Subject: LC duplex fibre jack for our keystone panels

Hello,

Our installers fit copper keystone panels and increasingly need single-mode fibre in the same openings. Please design an LC duplex keystone jack: two pairs of LC cords meet in it, one pair from each side. We expect to sell 500,000 a year and want a factory cost of no more than EUR 0.60, packed.

It is fitted from behind into our usual opening, 14.7 mm wide and 19.3 mm high in 1.5 mm sheet. The face that shows is 14.5 x 16 mm. Openings are 18 mm apart, and the cable manager leaves 25 mm behind the sheet for a jack with its ports closed. One jack must come out to the rear by hand, with its neighbours in place and no more than 30 N of finger force.

We also sell plates with SC simplex cut-outs (13.0 to 13.5 x 9.5 to 10 mm, 1.2 to 1.7 mm thick) and want to serve them from the same tooling as far as possible.

The ports follow IEC 61754-20 and TIA-604-10: 6.25 mm pitch, 4.60 to 4.75 mm square, mouth 14.6 mm and latch catch 9.9 to 10.0 mm from the mating plane. The tube that receives each 1.25 mm ferrule is 2.92 mm outside, with its tip 4.0 mm from that plane. Loss is 0.2 dB at most over 500 matings, from -40 to +75 C. A cord may be pulled or pushed with 40 N. Most jacks sit in room air, some in damp cabinets; the ports should stay in size there too.

Unused ports must be kept free of dust by something that pulls off with 1 to 15 N and can be refitted. Apart from that, plastics must be UL 94 V-0.

We have moulding, stamping, wire forming, machining, die casting and ultrasonic welding, and buy in ceramics, springs and turned parts. V-0 grades in stock are PC, glass-filled PBT, PC-ABS, ABS, PA6 and PP; others cost extra. Unrated PE, PP and POM are also in stock.

Regards,
Purchasing, panel systems

**Design reasoning**

**What the jack has to hold still**

There are two separate jobs here. Inside, two ferrules must meet on one axis to within microns. Outside, the jack must take 40 N from a cord and still let go under one finger. I keep the two apart, so that nothing that bends in the panel touches the alignment.

No moulding holds microns, so the ferrules need a split sleeve that grips both and floats. I buy zirconia sleeves, 1.25 bore, 1.62 outside and 6.5 long. Ceramic suits 500 matings of ceramic ferrules, and a ceramics maker already laps such bores. Each sleeve gets a 1.75 bore and a 6.7 long cavity: 0.13 mm of play across and 0.2 along. A 1.45 entry at each end is smaller than the sleeve, so a withdrawn plug cannot take it along.

**One housing or two**

A single moulding with ports and panel latch would save a piece, but it would not fit the SC simplex plates. It would also tie the latch to whatever resin the ports need. I therefore make a coupler with the SC footprint and a frame that adapts it to the keystone opening. Its body and insert serve both markets from one set of tools; only the clip's die needs a further stage for plates.

The coupler is 29.2 long, 9.4 high and 12.8 wide, with flanges 14.9 wide. It passes the smallest cut-out, 13.0 x 9.5. The port with its latch channel takes up 8.1 mm of the height, which leaves about 0.65 each for floor and roof.

**Shutting in the sleeves**

Lips at both ends of a sleeve mean that the coupler has to open somewhere. Two halves welded at the mating plane are the obvious way. Then a cord's pull can cross the weld, and the weld's collapse alters the distance between front and rear catches. Instead, one body carries all four ports' catches, and an insert slides in from the rear with the rear tubes, their plate and the rear divider. Cord pull stays in the body: 40 N on two catch faces of 1.0 x 1.28 mm is about 16 MPa if the plug's ears fill them.

The insert is guided by a tongue in the roof and a keel in the floor, 0.03 clear. Around each bore a cone, 3.2 in diameter and 0.4 high, centres the two halves with a gap of 0.01. Funnels in the bores lead the sleeves in. Two wedges snap into windows, the upper by 0.2 and the lower by 0.3. The lower one sits 6 mm nearer the mouth, where the floor gives more. This saves a welding station, which helps the cost.

**A resin for 0.58 mm tubes**

A 2.92 tube round a 1.75 bore has a wall of only 0.58. The resin must fill that and also survive the snap of the wedges. Glass-filled PBT is stable but too brittle for the snap. PC, ABS and PC-ABS are viscous for such a wall, and PP is soft at +75 C for parts that must hold 40 N. PEI would be a stable choice, but it costs several times as much, and the EUR 0.60 decides against it. PA6 is in stock and would fill the wall and bear the snap, but it takes up water: at the 1.5% growth of lasting damp a catch at 9.90 reaches 10.05 and a 4.71 mouth 4.78, both past their limits, and the 9.4 body reaches 9.54 and binds in a 9.5 hole. I take unfilled PBT V-0 for body and insert, though it costs extra.

PBT takes up little water. I reckon with 0.2% growth in lasting damp, and so draw the ports near the middle of their limits: 4.66 square at the bottom, 4.71 at the mouth, catch at 9.95. The body is moulded with two opposed port cores; the mould halves form the windows and the clip's recess. Port draft is only 0.1 degree, so that a plug does not wobble.

**Holding the coupler in a wall**

Flanges stop the coupler going forward. Something must spring out ahead of the wall to stop it going back, within the 0.4 mm each side between a 12.2 wide body and a 13.0 hole. A plastic finger 0.4 thick, 3.2 wide and 7 long buckles at about 9 N (pi² x 2500 x 0.017 / 7²), and one side must carry up to 29 N when a single cord pulls 3.1 off centre (40 x (0.5 + 3.1 / 14.3)). A steel tab 0.2 thick and 2.4 wide at its neck holds about 60 N by the same sum. So a clip of 301 stainless strip straddles the front of the body, with one tab in each leg. At this volume it comes from a progressive die.

The clip's bridge lies in a recess, 0.05 below the roof. Its legs sit between the flanges and two pads of the full 12.8 width, and the pads push on the legs when a cord is pulled to the rear. The tabs stand out 8 degrees, to 14.5 over their tips. In the frame they land on square seats sunk 0.4 into the collar, whose rims stop the tips from skidding outward. End play is 0.3. Pressing both tabs through the frame's side slots frees the coupler.

**The frame and its latch**

The collar must be wider than the 14.7 opening and leave room at 18 pitch; 16.8 bears by about 1 mm each side and leaves 1.2 to the next jack. Below, a fixed lug 1.2 high hooks over the opening's edge. Above, a latch arm rises from a shelf behind the panel and runs forward to a ridge 0.9 high.

To pass the 19.3 opening the ridge drops 1.0 mm. It sits about 9.9 from the arm's root, so with 1.4 thick edges the strain is 1.5 x 1.4 x 1.0 / 9.9² = 2.1% if only the arm bends. A finger presses nearer the root, 2 mm behind the panel, and by the same reckoning that gives about 3.2%. Pressed on to its stop, the ridge drops 1.5 and the strain is half as much again. Post and shelf bend too and relieve it, but PC-ABS bears only about 2.5% in a snap: their share has to be worked out, and the arm made thinner or its travel shorter if too much is left. The arm is thinned to 1.15 between its edges to soften it, and the top of the frame stops it after 9 degrees. The ridge leans back 5 degrees, so that it is still square to the panel when a pull bends the latch.

I choose PC-ABS V-0: its size hardly changes with damp, so face and latch stay true. Slots, seats and the gap under the latch all open along the fibres, so two plates parted at the collar's face mould it without slides. That keeps the tool cheap and leaves room for more cavities. Pockets thin the top and bottom walls to about 1.5.

**Keeping dust out**

A plug that fills the whole port would have to follow the latch channel. Only the tube needs closing, so a round LDPE plug grips the tube with three crush ribs, each 0.1 into it, and a 0.9 web shuts it off. It is 17.2 long and stands 3.6 out of the port. Its 5.8 rim leaves 0.45 to the next plug.

**Order of assembly**

Sleeves drop into the body from the rear; the insert is pushed in until both wedges lock. A gauge pin checks float and withdrawal force. The clip goes on from above, its legs spread by chamfers on the body. Both channels are tested for loss before the coupler is clicked into the frame from behind. Four dust plugs finish it.

**Check against the brief**

The model does not yet have the changes called for below: the latch arm has no raised pad and the ridge no gap ahead of it, and there is no separate clip for SC plates.

- Keystone opening, face and 18 pitch: met; the face is 14.5 x 16 at the sheet and draws in by 0.14 to its front end, and the collar is 16.8. The 2.0 from collar to ridge takes the 1.5 sheet. The latch's lip swings into the 19.3 opening with only 0.1 to spare.
- 25 mm behind the sheet: met; about 22.6 with plugs in and all play drawn to the rear.
- SC plates: fit met; 1.75 from flanges to tab tips takes the 1.7 wall. A 1.2 wall leaves up to 0.65 of play. In lasting damp the body grows to 9.42 (9.4 x 1.002), which still passes a 9.5 hole. A bare plate has no rims round the tabs' tips, so their hold there is to be tested. **Hold is missed in a 13.5 wide hole**: when the coupler is pushed to one side, the far tab overlaps the edge by only 0.01 (7.25 - 0.49 - 6.75), so plates need a clip of their own with tabs bent further out before couplers are sold for them; how far the steel allows has to be worked out, and whether the steeper tips still grip a bare plate has to be tried; the die needs a second bending stage.
- Port square and catch: met at nominal size, dry and in lasting damp. At 0.2% growth the catch goes from 9.95 to 9.97 and the mouth from 4.71 to 4.72, which leaves only 0.03 for moulding tolerance; the first mouldings have to be measured and the cores corrected to suit. The tubes are drawn as asked, 2.92 outside at the root and 2.91 at the tip, with tips at 4.0. Pitch and mouth distance grow to no more than 6.26 and 14.63.
- 0.2 dB, 500 matings, -40 to +75 C: to be tested.
- 40 N on a cord, pulled or pushed: to be tested. I estimate that a rearward pull frees the panel latch at 52 N without friction, which is a modest margin.
- Release by hand, neighbours in place: **missed with the cable manager in place**, as a 29.2 long coupler cannot be drawn straight back within 25 mm. The buyer has to say whether the manager may come off first; if not, a way to tip the jack out has to be found. **30 N is missed over part of the arm**: I estimate 20 to 26 N close behind the panel but 35 N pressed 3.8 mm behind it. Before release, the arm needs a raised pad close behind the panel, so that the finger presses there, and the ridge needs a gap as wide ahead of it, so that the frame still moulds without slides; the pad's height has to be found by trial.
- Dust plugs, 1 to 15 N, also once refitted: to be tested.
- V-0: the grades of frame, body and insert are V-0; whether the PBT keeps it in walls of 0.58 and less is to be tested.
- EUR 0.60: not costed; sleeves, resins, assembly and packing are still to be priced, and the cavities for 500,000 a year settled. A frame tool without slides and snapped joints serve it; unfilled V-0 PBT is not in stock and costs extra.

One more weak spot is the insert's snap. I estimate 3.1% strain in the roof and 3.7% in the floor. PA6 would bear about 4%; unfilled V-0 PBT may bear less, and then the wedges must be lower, so the snap is to be tested before release. The height of the wedges has to be gauged in production. The coupler's fit in the frame hangs on the resin too: in lasting damp the 12.2 nose grows to 12.22, against guides 12.31 apart at the face, where PA6 would reach 12.38 and sit tight.

design.py (build123d, millimetres) builds the pieces and their assembly, and ends with product, the parts list, where each made piece names the folder of its shop programs. Its other words: bodies: what moves as one, the first standing still; joins: how the copies of a body hold; joints: a tree, each at 0 in the pose drawn; holds_by: the pair that keeps a setting, or hand, or load; flexible: thin and springy; order: each copy with the way it comes from, and how far; show: about six seconds of the product at work; stands: false if it is held, hung or bolted down; mounted: what a wall, door or bench holds; comes_out: pulls right out; limbs: a latch, tab or flap that bends as part of its piece; yearly: how many are made in a year; spec: the ratings, loads, sizes and flows of such a product; tools: tool points with their payload.

FILE: design.py
"""LC duplex keystone coupler. Y runs along the fibres from the mating plane; the front (+Y) goes into the panel."""
from math import radians, tan

from build123d import *


DRAFT, PORT_DRAFT = 0.5, 0.1  # the LC standard allows 0.2 at most in a port
SLOPE, PORT_SLOPE = tan(radians(DRAFT)), tan(radians(PORT_DRAFT))
SEAM, EDGE_R = 0.05, 0.2

# Coupler body: SC simplex footprint
BODY_L, BODY_W, BODY_H, BODY_R, BODY_PARTING = 29.2, 12.8, 9.4, 0.35, -2.0
FRONT_W = 12.2  # inside the frame, under the clip; two pads of the full width stop the clip's legs
FLANGE_L, FLANGE_W = 3.1, 14.9
MOUTH, TOP, FLANGE_Y = BODY_L / 2, BODY_H / 2, FLANGE_L / 2
SCOOP_Y, SCOOP_Z, SCOOP_R = 12.8, 3.2, 2.7

# LC ports to IEC 61754-20, sized at the mouth. Port, catch and tube stay inside their limits when the resin swells by 0.2%
PITCH, AXIS_Z = 6.25, -1.7
WALL = 1.0  # from the mating plane to the bottom of a port
FLARE = PORT_SLOPE * (MOUTH - WALL)
PORT = 4.66 + 2 * FLARE  # 4.66 at the bottom, 4.71 at the mouth
PORT_R, KEY_W, EAR_W, LEVER_W = 0.3, 3.45, 4.8, 2.65
FLOOR_Z, CEILING_Z = AXIS_Z - PORT / 2, AXIS_Z + PORT / 2
LEDGE_Z, EAR_Z, LEVER_Z = 1.5, 2.8, -FLOOR_Z
LEAD_W, LEAD_H, LEAD_L, LEAD_ANGLE = 3.75, 2.2, 1.5, 6
WINDOW_W, WINDOW_PITCH, WINDOW_Y0, WINDOW_Y1 = 1.0, 3.6, 7.4, 10.3
CATCH_Y, RAMP_Y = 9.95, 4.0
TUBE_D, TUBE_Y, BORE_D, BORE_Y, ENTRY_D, ENTRY_LEAD = 2.92, 4.0, 1.75, 3.35, 1.45, 0.2
SLEEVE_D, SLEEVE_L, FERRULE_D, SLIT, SLEEVE_LEAD = 1.62, 6.5, 1.25, 0.2, 0.3
CHANNELS = (-PITCH / 2, PITCH / 2)

# Insert, and its guides in the rear of the body
RAIL_W, RAIL_H, GROOVE_W = 11.8, 0.9, 1.0
TONGUE_END_W, TONGUE_END_L = 0.6, 0.8  # the tongue fills its groove, and narrows at its end
KEEL, KEEL_W = 0.2, 1.5  # the divider's foot runs in a groove in the floor, so deep and wide
FIT, WEDGE_PLAY, PLATE_LEAD = 0.03, 0.05, 0.15  # round plate, tongue and keel, behind the wedges when it is home, and the plate's chamfer
SPIGOT_D, SPIGOT_L, SPIGOT_ANGLE, SPIGOT_FIT = 3.2, 0.4, 10, 0.01  # a cone round each bore centres its two halves
LOCK_Y0, LOCK_Y1 = -4.5, -6.6
WEDGE_Y, WEDGE_L, WEDGE_LAND, WEDGE_Z = LOCK_Y1 + WEDGE_PLAY, 1.8, 0.7, 4.25  # the upper wedge catches by 0.2 in the stiff roof
STAGGER, KEEL_WEDGE_Z = 6.0, -4.55  # the lower one catches by 0.3, so much nearer the mouth, where the floor gives
WELL_D, WELL_DEPTH = 1.5, 0.25  # in the body's wall, for the scar of the insert's gate

# Spring clip
CLIP_Y1 = 11.7
TAB_W, TAB_NECK, TAB_ROOT, TAB_SHOULDER, TAB_ANGLE, TAB_GAP = 3.2, 2.4, 10.3, 8.8, 8, 0.4
STRIP, BEND_R, CLIP_R, RECESS, CLIP_PLAY = 0.2, 1.2, 0.3, 0.25, 0.1
CLIP_Y0, BRIDGE_Y1, LEG_Z, TAB_TIP = FLANGE_Y, 4.4, 2.6, 3.3  # it lies against the flanges, where the collar drags it
PINCH, PRESET = 0.04, 1.5  # each leg stands so far into the body, and is bent so many degrees further than it sits
SPREAD_W, SPREAD_H = 0.3, 0.6  # chamfers on the body spread the legs as the clip goes on
CLIP_X, CLIP_Z = FRONT_W / 2 - PINCH, TOP - RECESS
# Half of a tab as (y, z), and the opening round it as its two ends and half its height
TAB = [(TAB_ROOT + TAB_GAP, TAB_NECK / 2), (TAB_ROOT - TAB_GAP, TAB_NECK / 2), (TAB_SHOULDER, TAB_W / 2), (TAB_TIP, TAB_W / 2)]
TAB_WINDOW = (TAB_TIP - TAB_GAP, TAB_ROOT + TAB_GAP, TAB_W / 2 + TAB_GAP)

# Keystone frame: face 14.5 x 16, for a panel opening of 14.7 x 19.3
FACE_W, FACE_H, FACE_Y, FRAME_R = 14.5, 16.0, 13.7, 0.5
COLLAR_W, COLLAR_Y0, COLLAR_Y1, SHELF_Y = 16.8, -1.6, 3.5, -5.6
SLOT_H = 4.6
SEAT_W, SEAT_H, SEAT_DEPTH = 15.0, 4.2, 0.4  # square seats in the collar, whose rims keep the tabs' tips from skidding outward
OPENING_W, OPENING_H = 13.35, 9.9  # SC simplex cut-out: 13.0 x 9.6 at the face
GUIDE_W, GUIDE_Y, GUIDE_Z = 12.65, BRIDGE_Y1 + 0.4, LEG_Z + 0.3  # above and below the clip's legs the side walls are thicker, and guide the body
POCKET_Z, RELIEF_X, RELIEF_W = 6.6, 6.2, 1.3
POCKET_W, POCKET_Y = 8.8, 12.4  # cores out the top and bottom walls
LATCH_W, LATCH_T, LATCH_Z, LATCH_ROOT, LATCH_TIP = 12.0, 1.4, 11.4, -3.9, 8.1
LATCH_R, ROOT_R, FOOT_R = 0.3, 1.1, 0.5
RIDGE_Y, RIDGE_LAND, RIDGE_H, NOSE_Z = 5.6, 0.7, 0.9, 11.25
RAKE = 5  # the ridge overhangs, so that it is still square to the panel when a pull bends the latch
WEB_W, WEB_T = 10.0, 1.15  # between its edges the arm is thinner, to give under a finger from the rear
LIP_L, LIP_ANGLE = 1.0, 42  # the web runs on as a lip that leads the latch under the panel's edge
LATCH_TRAVEL = 9  # degrees, until its tip meets the frame's top; the ridge is then 0.5 below the panel's edge
LUG_H = 1.2
DIMPLE_D, DIMPLE_Y, DIMPLE_DEPTH = 1.5, -0.3, 0.1
MARK_W, MARK_H = 4.4, 1.0  # an ejector's mark on the shelf's end

# Dust plug
PLUG_L, RIM_D, RIM_L, RIM_R = 17.2, 5.8, 1.4, 0.3
PLUG_OUT = 16  # drawn so far, it is clear of its port
SHANK_D, NECK_D, NECK_L = 4.7, 4.9, 1.7
CUP_D, CUP_L, HOLLOW_D = 4.3, 2.2, 3.1
NOSE_D, NOSE_LEAD, WEB = 4.45, 0.2, 0.9
SOCKET_D, SOCKET_L = 3.0, 4.0  # over the sleeve tube
RIBS, RIB_R, GRIP = 3, 0.3, 0.2  # crush ribs in the socket, so much tighter than the tube


def block(width, height, y0, y1, top_radius=BODY_R):
    """A bar along Y with rounded edges, whose sides lean in from the body's parting line."""
    side = [(width / 2 - SLOPE * abs(z - BODY_PARTING), z) for z in (-height / 2, BODY_PARTING, height / 2)]
    with BuildPart() as bar:
        with BuildSketch(Plane.XZ.offset(-y1)) as section:
            Polygon(*side, *[(-x, z) for x, z in reversed(side)], align=None)
            fillet(section.vertices().group_by(Axis.Y)[0], BODY_R)
            fillet(section.vertices().group_by(Axis.Y)[-1], top_radius)
        extrude(amount=y1 - y0)
    return bar.part


def tapers(start, draft, rows, radius=0):
    """Drafted bars that narrow away from y = start, to both sides of the middle. A row: x, width, bottom, top, y of its end."""
    with BuildPart() as bars:
        for x, width, bottom, top, end in rows:
            way = 1 if end > start else -1
            with BuildSketch(Plane((0, start, (bottom + top) / 2), x_dir=(-way, 0, 0), z_dir=(0, way, 0))) as section:
                with Locations((-x, 0), (x, 0)):
                    Rectangle(width, top - bottom)
                if radius:
                    fillet(section.vertices(), radius)
            extrude(amount=abs(end - start), taper=draft)
    return bars.part


def ports(radius=PORT_R):
    """The room of two LC ports at the rear: for the plug's frame, key, latch ears and lever."""
    x = PITCH / 2
    with BuildPart() as room:
        add(tapers(-MOUTH, PORT_DRAFT, [(x, PORT, FLOOR_Z, CEILING_Z, -WALL)], radius))
        add(tapers(-MOUTH, PORT_DRAFT, [(x, KEY_W, AXIS_Z, EAR_Z, -WALL), (x, EAR_W, LEDGE_Z, EAR_Z, -WINDOW_Y0),
                                        (x, LEVER_W, LEDGE_Z, LEVER_Z, -WINDOW_Y0)]))
        with BuildSketch(*[Plane.YZ.offset(x) for x in CHANNELS]):  # the roof follows the lever down
            Polygon((-WINDOW_Y0, EAR_Z - FLARE), (-RAMP_Y, EAR_Z - FLARE), (-WINDOW_Y0, LEVER_Z - FLARE), align=None)
        extrude(amount=LEVER_W / 2 - PORT_SLOPE * (MOUTH - WINDOW_Y0), both=True)
    return room.part


def pocket(gap=0):
    """The rear ports opened into one, with grooves for the insert's rails; less a gap all round, the insert's outline."""
    floor = FLOOR_Z + gap
    with BuildPart() as room:
        add(tapers(-MOUTH, PORT_DRAFT, [(0, PITCH + PORT - 2 * gap, floor, CEILING_Z - gap, 0)], PORT_R))
        add(tapers(-MOUTH, PORT_DRAFT, [(0, PITCH - 2 * gap, floor, EAR_Z - gap, 0), (0, RAIL_W - 2 * gap, floor, FLOOR_Z + RAIL_H - gap, 0)]))
    return room.part


def spine(side, gap=0, width=GROOVE_W):
    """An outline of (y, z) across the middle, as wide as the groove in roof or floor less a gap at each side."""
    with BuildPart() as plate:
        with BuildSketch(Plane.YZ):
            Polygon(*side, align=None)
        extrude(amount=width, both=True)
        add(tapers(-MOUTH, DRAFT, [(0, width - 2 * gap, -BODY_H, BODY_H, 0)]), mode=Mode.INTERSECT)
    return plate.part


def turned(outline):
    """An outline of (radius, y), turned about the axis of each fibre."""
    with BuildPart() as pair:
        for x in CHANNELS:
            with BuildSketch(Plane((x, 0, AXIS_Z))):
                Polygon(*outline, align=None)
            revolve(axis=Axis((x, 0, AXIS_Z), (0, 1, 0)))
    return pair.part


def spigots(gap=0):
    """The cones on the rear of the body's middle wall; with a gap, their seats in the insert."""
    root, length = SPIGOT_D / 2 + gap, SPIGOT_L + gap
    return turned([(0, 0), (0, -length), (root - length * tan(radians(SPIGOT_ANGLE)), -length), (root, 0)])


def rear_room():
    """What is hollowed from the body's rear: ports, the insert's pocket and the grooves for its tongue and keel."""
    with BuildPart() as room:
        add([ports(), pocket(), spine([(-MOUTH, 0), (0, 0), (0, LEVER_Z - FLARE), (-MOUTH, LEVER_Z)]),
             spine([(-MOUTH, FLOOR_Z - KEEL), (0, FLOOR_Z - KEEL + FLARE), (0, 0), (-MOUTH, 0)], width=KEEL_W)])
        with Locations((0, 0, AXIS_Z)):
            Cylinder(WELL_D / 2, 2 * WELL_DEPTH, rotation=(90, 0, 0))
        add(spigots(), mode=Mode.SUBTRACT)
    return room.part


def scoop():
    """What is cut from the rear end: room for a finger on the plugs' levers, and a lead-in between the ledges."""
    with BuildPart() as cut:
        with BuildSketch(Plane.YZ):
            with BuildLine():
                Polyline((-MOUTH, LEDGE_Z), (-MOUTH, TOP), (EDGE_R - SCOOP_Y, TOP), (-SCOOP_Y, TOP - EDGE_R), (-SCOOP_Y, SCOOP_Z))
                RadiusArc((-SCOOP_Y, SCOOP_Z), (-MOUTH, LEDGE_Z), SCOOP_R)
            make_face()
        extrude(amount=FLANGE_W / 2, both=True)
        with BuildSketch(Plane.XZ.offset(MOUTH)):
            with Locations(*[(x, LEDGE_Z) for x in CHANNELS]):
                Rectangle(LEAD_W, LEAD_H)
        extrude(amount=-LEAD_L, taper=LEAD_ANGLE)
    return cut.part


def sleeve_tubes():
    """The two tubes that point to the rear."""
    tip = TUBE_D / 2 - PORT_SLOPE * TUBE_Y
    return turned([(0, 0), (0, -TUBE_Y), (tip - ENTRY_LEAD, -TUBE_Y), (tip, ENTRY_LEAD - TUBE_Y), (TUBE_D / 2, 0)])


def sleeve_bores(joint):
    """Each sleeve's room from y = joint to the rear: a funnel for the sleeve, the lip that keeps it in, and the ferrule's lead-in."""
    wide = BORE_D / 2 + PORT_SLOPE * BORE_Y
    return turned([(0, joint), (0, -TUBE_Y), (ENTRY_D / 2 + ENTRY_LEAD, -TUBE_Y), (ENTRY_D / 2, ENTRY_LEAD - TUBE_Y), (ENTRY_D / 2, -BORE_Y),
                   (BORE_D / 2, -BORE_Y), (wide, joint - SLEEVE_LEAD), (wide + SLEEVE_LEAD, joint)])


def make_body():
    bridge_end, corner = BRIDGE_Y1 + CLIP_PLAY, FRONT_W / 2 - SLOPE * (TOP - BODY_PARTING)
    with BuildPart() as body:
        add(block(FLANGE_W, BODY_H, -FLANGE_Y, FLANGE_Y))
        fillet(body.edges().group_by(Axis.Y)[0], EDGE_R)
        add([block(BODY_W, BODY_H, -MOUTH, 0), block(FRONT_W, BODY_H, 0, MOUTH)])
        # The clip's seat: a recess for its bridge, chamfers for its legs, and the pads ahead of them
        with Locations((0, FLANGE_Y, 0)):
            Box(FLANGE_W, bridge_end - FLANGE_Y, BODY_H, align=(Align.CENTER, Align.MIN, Align.MIN), mode=Mode.SUBTRACT)
        with BuildSketch(Plane.XZ.offset(-MOUTH)):
            Polygon((corner - SPREAD_W, TOP), (corner + SPREAD_W, TOP - 2 * SPREAD_H), (corner + SPREAD_W, TOP), align=None)
            mirror(about=Plane.YZ)
        extrude(amount=MOUTH - bridge_end, mode=Mode.SUBTRACT)
        add([block(FRONT_W, 2 * CLIP_Z, FLANGE_Y, bridge_end, BEND_R), block(BODY_W, 2 * LEG_Z, CLIP_Y1 + CLIP_PLAY, MOUTH)])
        add([rear_room(), scoop()], mode=Mode.SUBTRACT)
        # The front has the same ports, with its divider and sleeve tubes moulded in
        mirror([ports(), scoop()], Plane.XZ, mode=Mode.SUBTRACT)
        mirror(sleeve_tubes(), Plane.XZ)
        mirror(sleeve_bores(SPIGOT_L), Plane.XZ, mode=Mode.SUBTRACT)
        # Latch windows with their catch faces, between two seams
        window = [(WINDOW_Y0, TOP), (WINDOW_Y0, EAR_Z - FLARE), (CATCH_Y, EAR_Z - FLARE), (CATCH_Y, LEVER_Z), (WINDOW_Y1, TOP - SEAM), (WINDOW_Y1, TOP)]
        for way in (-1, 1):
            with Locations((0, way * (WINDOW_Y0 + WINDOW_Y1) / 2, TOP)):
                Box(BODY_W, WINDOW_Y1 - WINDOW_Y0, 2 * SEAM, mode=Mode.SUBTRACT)
            with BuildSketch(*[Plane.YZ.offset(x + side * WINDOW_PITCH / 2) for x in CHANNELS for side in (-1, 1)]):
                Polygon(*[(way * y, z) for y, z in window], align=None)
            extrude(amount=WINDOW_W / 2, both=True, mode=Mode.SUBTRACT)
        # Windows for the insert's wedges
        lock = [(LOCK_Y1, 0), (LOCK_Y0, 0), (LOCK_Y0, TOP), (LOCK_Y1, TOP)]
        add([spine(lock), spine([(y - STAGGER, -z) for y, z in lock], width=KEEL_W)], mode=Mode.SUBTRACT)
    return body.part


def wedged(base, back, tip):
    """The outline of tongue or keel from the middle outward: an edge at base, and on it a wedge from y = back to the front."""
    ramp = back + WEDGE_L
    return [(0, 0), (0, base + SLOPE * ramp), (ramp, base), (back + WEDGE_LAND, tip), (back, tip), (back, base), (-MOUTH, base), (-MOUTH, 0)]


def make_insert():
    """The rear sleeve tubes on their plate, and the divider of the rear ports with its tongue and keel."""
    top = LEVER_Z - FLARE - FIT
    # Two wedges snap into roof and floor
    keel = spine([(y, -z) for y, z in wedged(top + KEEL, WEDGE_Y - STAGGER, -KEEL_WEDGE_Z)], FIT, KEEL_W)
    with BuildPart() as tongue:
        add(spine(wedged(top, WEDGE_Y, WEDGE_Z), FIT))
        with BuildSketch():
            Polygon((TONGUE_END_W / 2, -SCOOP_Y), (GROOVE_W / 2, -SCOOP_Y), (GROOVE_W / 2, TONGUE_END_L - SCOOP_Y), align=None)
            mirror(about=Plane.YZ)
        extrude(amount=TOP, mode=Mode.SUBTRACT)
    with BuildPart() as insert:
        add(pocket(FIT))
        chamfer(insert.faces().sort_by(Axis.Y)[-1].edges(), PLATE_LEAD)
        add(ports(radius=0), mode=Mode.SUBTRACT)
        with Locations(*[(2 * x, -WALL, 0) for x in CHANNELS]):  # the rails end with the plate
            Box(PITCH, MOUTH, BODY_H, align=(Align.CENTER, Align.MAX, Align.CENTER), mode=Mode.SUBTRACT)
        add([tongue.part, keel, sleeve_tubes()])
        add([scoop(), spigots(SPIGOT_FIT), sleeve_bores(-SPIGOT_L - SPIGOT_FIT)], mode=Mode.SUBTRACT)
    return insert.part


def make_sleeve():
    with BuildPart() as sleeve:
        with BuildSketch(Plane.XZ):
            Circle(SLEEVE_D / 2)
            Circle(FERRULE_D / 2, mode=Mode.SUBTRACT)
            Rectangle(SLIT, SLEEVE_D, align=(Align.CENTER, Align.MIN), mode=Mode.SUBTRACT)
        extrude(amount=SLEEVE_L / 2, both=True)
    return sleeve.part


def make_clip():
    """A bridge and two legs; a tab springs out of each leg, and its tip bears on the frame's collar."""
    y0, y1, half = TAB_WINDOW
    with BuildPart() as tab:
        root = Vector(CLIP_X, TAB_ROOT)
        with BuildSketch():
            with BuildLine():
                FilletPolyline((CLIP_X, y1), root, root + Vector(0, -TAB_ROOT).rotate(Axis.Z, TAB_ANGLE), radius=BEND_R + STRIP)
                offset(amount=STRIP, side=Side.LEFT)
            make_face()
        extrude(amount=TAB_W, both=True)
        with BuildSketch(Plane.YZ) as outline:
            Polygon(*TAB, *[(y, -z) for y, z in reversed(TAB)], align=None)
            fillet(outline.vertices().group_by(Axis.X)[0], CLIP_R)
        extrude(amount=BODY_W, mode=Mode.INTERSECT)
    with BuildPart() as clip:
        with BuildSketch(Plane.XZ):
            RectangleRounded(2 * (CLIP_X + STRIP), 2 * (CLIP_Z + STRIP), BEND_R + STRIP)
            RectangleRounded(2 * CLIP_X, 2 * CLIP_Z, BEND_R, mode=Mode.SUBTRACT)
        extrude(amount=-MOUTH)
        with BuildSketch(Plane.YZ) as leg:
            Polygon((CLIP_Y0, -LEG_Z), (CLIP_Y1, -LEG_Z), (CLIP_Y1, LEG_Z), (BRIDGE_Y1, LEG_Z), (BRIDGE_Y1, BODY_H), (CLIP_Y0, BODY_H), align=None)
            fillet(leg.vertices(), CLIP_R)
            with Locations(((y0 + y1) / 2, 0)):
                RectangleRounded(y1 - y0, 2 * half, CLIP_R, mode=Mode.SUBTRACT)
        extrude(amount=BODY_W, both=True, mode=Mode.INTERSECT)
        add(tab.part)
        mirror(tab.part, Plane.YZ)
    return clip.part


def frame_room():
    """What is hollowed from the rear: under the shelf, the flanges' notch, the coupler's opening, and pockets beside its ribs."""
    wide = COLLAR_W + 1
    with BuildPart() as room:
        add(tapers(SHELF_Y, DRAFT, [(0, wide, -FACE_H / 2 - 1, POCKET_Z, COLLAR_Y0), (0, wide, -OPENING_H / 2, OPENING_H / 2, FLANGE_Y),
                                    (RELIEF_X, RELIEF_W, -POCKET_Z, POCKET_Z, FLANGE_Y)]))
        add(tapers(SHELF_Y, DRAFT, [(0, OPENING_W, -GUIDE_Z, GUIDE_Z, FACE_Y)]))
        add(tapers(SHELF_Y, DRAFT, [(0, OPENING_W, -OPENING_H / 2, OPENING_H / 2, GUIDE_Y), (0, GUIDE_W, -OPENING_H / 2, OPENING_H / 2, FACE_Y),
                                    (0, POCKET_W, -POCKET_Z, POCKET_Z, POCKET_Y)], FRAME_R))
    return room.part


def tab_slots():
    """Through both sides, from the face back to the collar: the clip's tabs open into them, and stand on their seats."""
    return tapers(FACE_Y, DRAFT, [(0, COLLAR_W + 1, -SLOT_H / 2, SLOT_H / 2, COLLAR_Y1)]) + \
        tapers(COLLAR_Y1, DRAFT, [(0, SEAT_W, -SEAT_H / 2, SEAT_H / 2, COLLAR_Y1 - SEAT_DEPTH)])

def latch_strip(width, thickness, tip):
    """A strip of the latch: a post on the shelf, an arm, and a ramped ridge that runs out at y = tip. The gap under it opens to the front."""
    post, ridge, under = SHELF_Y + SEAM, LATCH_Z + RIDGE_H, LATCH_Z - thickness
    lip = [(tip, NOSE_Z - (tip - LATCH_TIP) * tan(radians(LIP_ANGLE)))] if tip > LATCH_TIP else []
    deck = [(y, FACE_H / 2 + SEAM + SLOPE * (RIDGE_Y - y)) for y in (FACE_Y, LATCH_ROOT)]
    with BuildPart() as strip:
        with BuildSketch(Plane.YZ) as side:
            Polygon((post, POCKET_Z), (FACE_Y, POCKET_Z), *deck, (LATCH_ROOT, under - SLOPE * (tip - LATCH_ROOT)), (tip, under), *lip, (LATCH_TIP, NOSE_Z),
                    (RIDGE_Y + RIDGE_LAND, ridge), (RIDGE_Y - RIDGE_H * tan(radians(RAKE)), ridge), (RIDGE_Y, LATCH_Z), (post, LATCH_Z), align=None)
            back, root = (corners.sort_by(Axis.Y) for corners in side.vertices().group_by(Axis.X)[:2])
            for corner, radius in ((back[-1], LATCH_R), (root[-1], ROOT_R), (root[0], FOOT_R)):
                fillet(side.vertices().sort_by_distance(corner)[0], radius)
        extrude(amount=width / 2, both=True)
    return strip.part

def panel_latch():
    """Two edges and a thinner web, drafted both ways from the collar's face."""
    with BuildPart() as latch:
        add(latch_strip(LATCH_W, LATCH_T, LATCH_TIP))
        Box(WEB_W, BODY_L, BODY_L, mode=Mode.SUBTRACT)
        add(latch_strip(WEB_W, WEB_T, LATCH_TIP + LIP_L))
        add(tapers(COLLAR_Y1, DRAFT, [(0, LATCH_W, 0, LATCH_Z, SHELF_Y)], LATCH_R) + tapers(COLLAR_Y1, DRAFT, [(0, LATCH_W, 0, FACE_H, FACE_Y)]),
            mode=Mode.INTERSECT)
        with Locations((0, DIMPLE_Y, LATCH_Z)):
            Hole(DIMPLE_D / 2, DIMPLE_DEPTH)
    return latch.part


def make_frame():
    deck = FACE_H / 2
    with BuildPart() as frame:
        add(tapers(RIDGE_Y, DRAFT, [(0, FACE_W, -deck, deck, FACE_Y)], FRAME_R))
        fillet(frame.edges().group_by(Axis.Y)[-1], EDGE_R)
        extrude(frame.faces().sort_by(Axis.Y)[0], RIDGE_Y - COLLAR_Y1)  # parallel where it lies in the panel
        add(tapers(COLLAR_Y1, DRAFT, [(0, COLLAR_W, -deck, deck, SHELF_Y)], FRAME_R))
        add(panel_latch())
        with BuildSketch(Plane.YZ):  # the lug that hooks over the panel's lower edge
            Polygon((RIDGE_Y, -POCKET_Z), (RIDGE_Y, -deck - LUG_H), (RIDGE_Y + RIDGE_LAND, -deck - LUG_H), (LATCH_TIP, -deck), (LATCH_TIP, -POCKET_Z), align=None)
        extrude(amount=LATCH_W / 2, both=True)
        add([frame_room(), tab_slots()], mode=Mode.SUBTRACT)
        with Locations((0, SHELF_Y, deck)):
            Box(MARK_W, 2 * SEAM, MARK_H, align=(Align.CENTER, Align.CENTER, Align.MAX), mode=Mode.SUBTRACT)
    return frame.part


def make_dust_plug():
    """Along Z from its nose: a ribbed socket for the sleeve tube, a closed web, a hollow shank and a rim to pull it by."""
    floor = SOCKET_L + WEB
    with BuildPart() as plug:
        with BuildSketch(Plane.XZ) as half:
            Polygon((0, SOCKET_L), (SOCKET_D / 2, SOCKET_L), (SOCKET_D / 2, 0), (NOSE_D / 2, 0), (SHANK_D / 2, MOUTH - WALL),
                    (NECK_D / 2, PLUG_L - NECK_L), (RIM_D / 2, PLUG_L - RIM_L), (RIM_D / 2, PLUG_L), (CUP_D / 2, PLUG_L),
                    (HOLLOW_D / 2, PLUG_L - CUP_L), (HOLLOW_D / 2 - SLOPE * (PLUG_L - floor), floor), (0, floor), align=None)
            fillet(half.vertices().group_by(Axis.X)[-1], RIM_R)
            chamfer(half.vertices().group_by(Axis.Y)[0], NOSE_LEAD)
        revolve(axis=Axis.Z)
        with BuildSketch(Plane.XY.offset(SOCKET_L)):
            with PolarLocations((TUBE_D - GRIP) / 2 + RIB_R, RIBS):
                Circle(RIB_R)
        extrude(amount=2 * NOSE_LEAD - SOCKET_L)
    return plug.part


HEIGHT = FACE_H / 2 + LUG_H  # of the coupler's middle over the floor
PLUGS = [(x, way, HEIGHT + AXIS_Z) for way in (-1, 1) for x in CHANNELS]

if __name__ == "__main__":
    sleeve, plug = make_sleeve(), make_dust_plug()
    assembly = Compound(children=[
        Location((0, 0, HEIGHT)) * make_frame(),  # Keystone frame-1
        Location((0, 0, HEIGHT)) * make_body(),  # Coupler body-1
        Location((0, 0, HEIGHT)) * make_insert(),  # Insert-1
        Location((0, 0, HEIGHT)) * make_clip(),  # Spring clip-1
        *[Location((x, 0, HEIGHT + AXIS_Z)) * sleeve for x in CHANNELS],  # Split sleeve
        *[Location((x, way * WALL, z), (-90 * way, 0, 0)) * plug for x, way, z in PLUGS],  # Dust plug
    ])

product = {
    "name": "LC duplex keystone coupler",
    "yearly": 500000,
    "pieces": {
        "Keystone frame": {"folder": "frame", "material": "PC-ABS V0", "finish": "black plastic"},
        "Coupler body": {"folder": "body", "material": "PBT V0", "finish": "#0c7d9c plastic"},
        "Insert": {"folder": "insert", "material": "PBT V0", "finish": "#0c7d9c plastic"},
        "Spring clip": {"folder": "clip", "material": "stainless spring steel 301", "finish": "stainless steel", "flexible": True},
        # The soft socket, 0.75 thick, bows out over its ribs; the nose seats on the port's bottom and shuts the gaps between them
        "Dust plug": {"folder": "dust_plug", "material": "LDPE", "finish": "white plastic", "flexible": True},
        "Split sleeve": {"bought": "zirconia split sleeve for 1.25 ferrules, 1.62 x 6.5",
                         "material": "zirconia", "finish": "white ceramic", "grams": 0.03},
    },
    "bodies": {"jack": ["Keystone frame-1"], **{f"plug {n}": [f"Dust plug-{n}"] for n in (1, 2, 3, 4)}},
    "joins": [["Insert-1", "Coupler body-1", "snap"], ["Spring clip-1", "Coupler body-1", "clamp"], ["Spring clip-1", "Keystone frame-1", "snap"]],
    # A dust plug can also be twisted on its tube
    "joints": [{"name": f"uncap {n}", "type": "slide", "on": "jack", "moves": f"plug {n}", "at": [x, way * WALL, z], "axis": [0, way, 0],
                "range": [0, PLUG_OUT], "comes_out": True, "holds_by": [f"Dust plug-{n}", "Insert-1" if way < 0 else "Coupler body-1"]}
               for n, (x, way, z) in enumerate(PLUGS, 1)],
    "limbs": [{"name": "latch", "of": "Keystone frame-1", "at": [0, LATCH_ROOT, HEIGHT + LATCH_Z - LATCH_T / 2], "axis": [-1, 0, 0],
               "range": [0, LATCH_TRAVEL],
               "box": [[-LATCH_W / 2 - 0.1, LATCH_ROOT + 1, FACE_H / 2 + 1], [LATCH_W / 2 + 0.1, LATCH_TIP + LIP_L + 0.1, LATCH_Z + RIDGE_H + 0.1]]}],
    "order": [
        {"put": ["Coupler body-1"]},
        {"put": ["Split sleeve-1", "Split sleeve-2"], "from": [0, -1, 0], "travel": 20},
        {"put": ["Insert-1"], "from": [0, -1, 0], "travel": 18},
        {"put": ["Spring clip-1"], "from": [0, 0, 1], "travel": 10},
        {"put": ["Keystone frame-1"], "from": [0, 1, 0], "travel": 22},
        {"put": ["Dust plug-1", "Dust plug-2"], "from": [0, -1, 0], "travel": PLUG_OUT},
        {"put": ["Dust plug-3", "Dust plug-4"], "from": [0, 1, 0], "travel": PLUG_OUT},
    ],
    "show": [
        {"move": {"latch": LATCH_TRAVEL}, "seconds": 0.8},
        {"move": {"latch": 0}, "seconds": 0.4},
        {"move": {"uncap 1": PLUG_OUT, "uncap 2": PLUG_OUT}, "seconds": 1.5},
        {"move": {"uncap 3": PLUG_OUT, "uncap 4": PLUG_OUT}, "seconds": 1.5},
        {"move": {f"uncap {n}": 0 for n in (1, 2, 3, 4)}, "seconds": 1.8},
    ],
    "stands": False,
    "mounted": ["Keystone frame-1"],
    "spec": {
        "grams": 5,
        # A cord is pulled at either end, on its catch
        "loads": [{"on": "Coupler body-1", "newtons": 40, "way": [0, way, 0],
                   "at": [(PITCH + WINDOW_PITCH) / 2, way * CATCH_Y, HEIGHT + EAR_Z]} for way in (-1, 1)],
        "mates": [["Coupler body-1", "LC adapter"], ["Keystone frame-1", "keystone jack"]],
        # With the latch pressed, the frame is tipped off its lug before it is drawn to the rear
        "swap": {"pull": [0, -1, 0], "grip": "Coupler body-1", "release": "latch", "tools": False},
    },
}
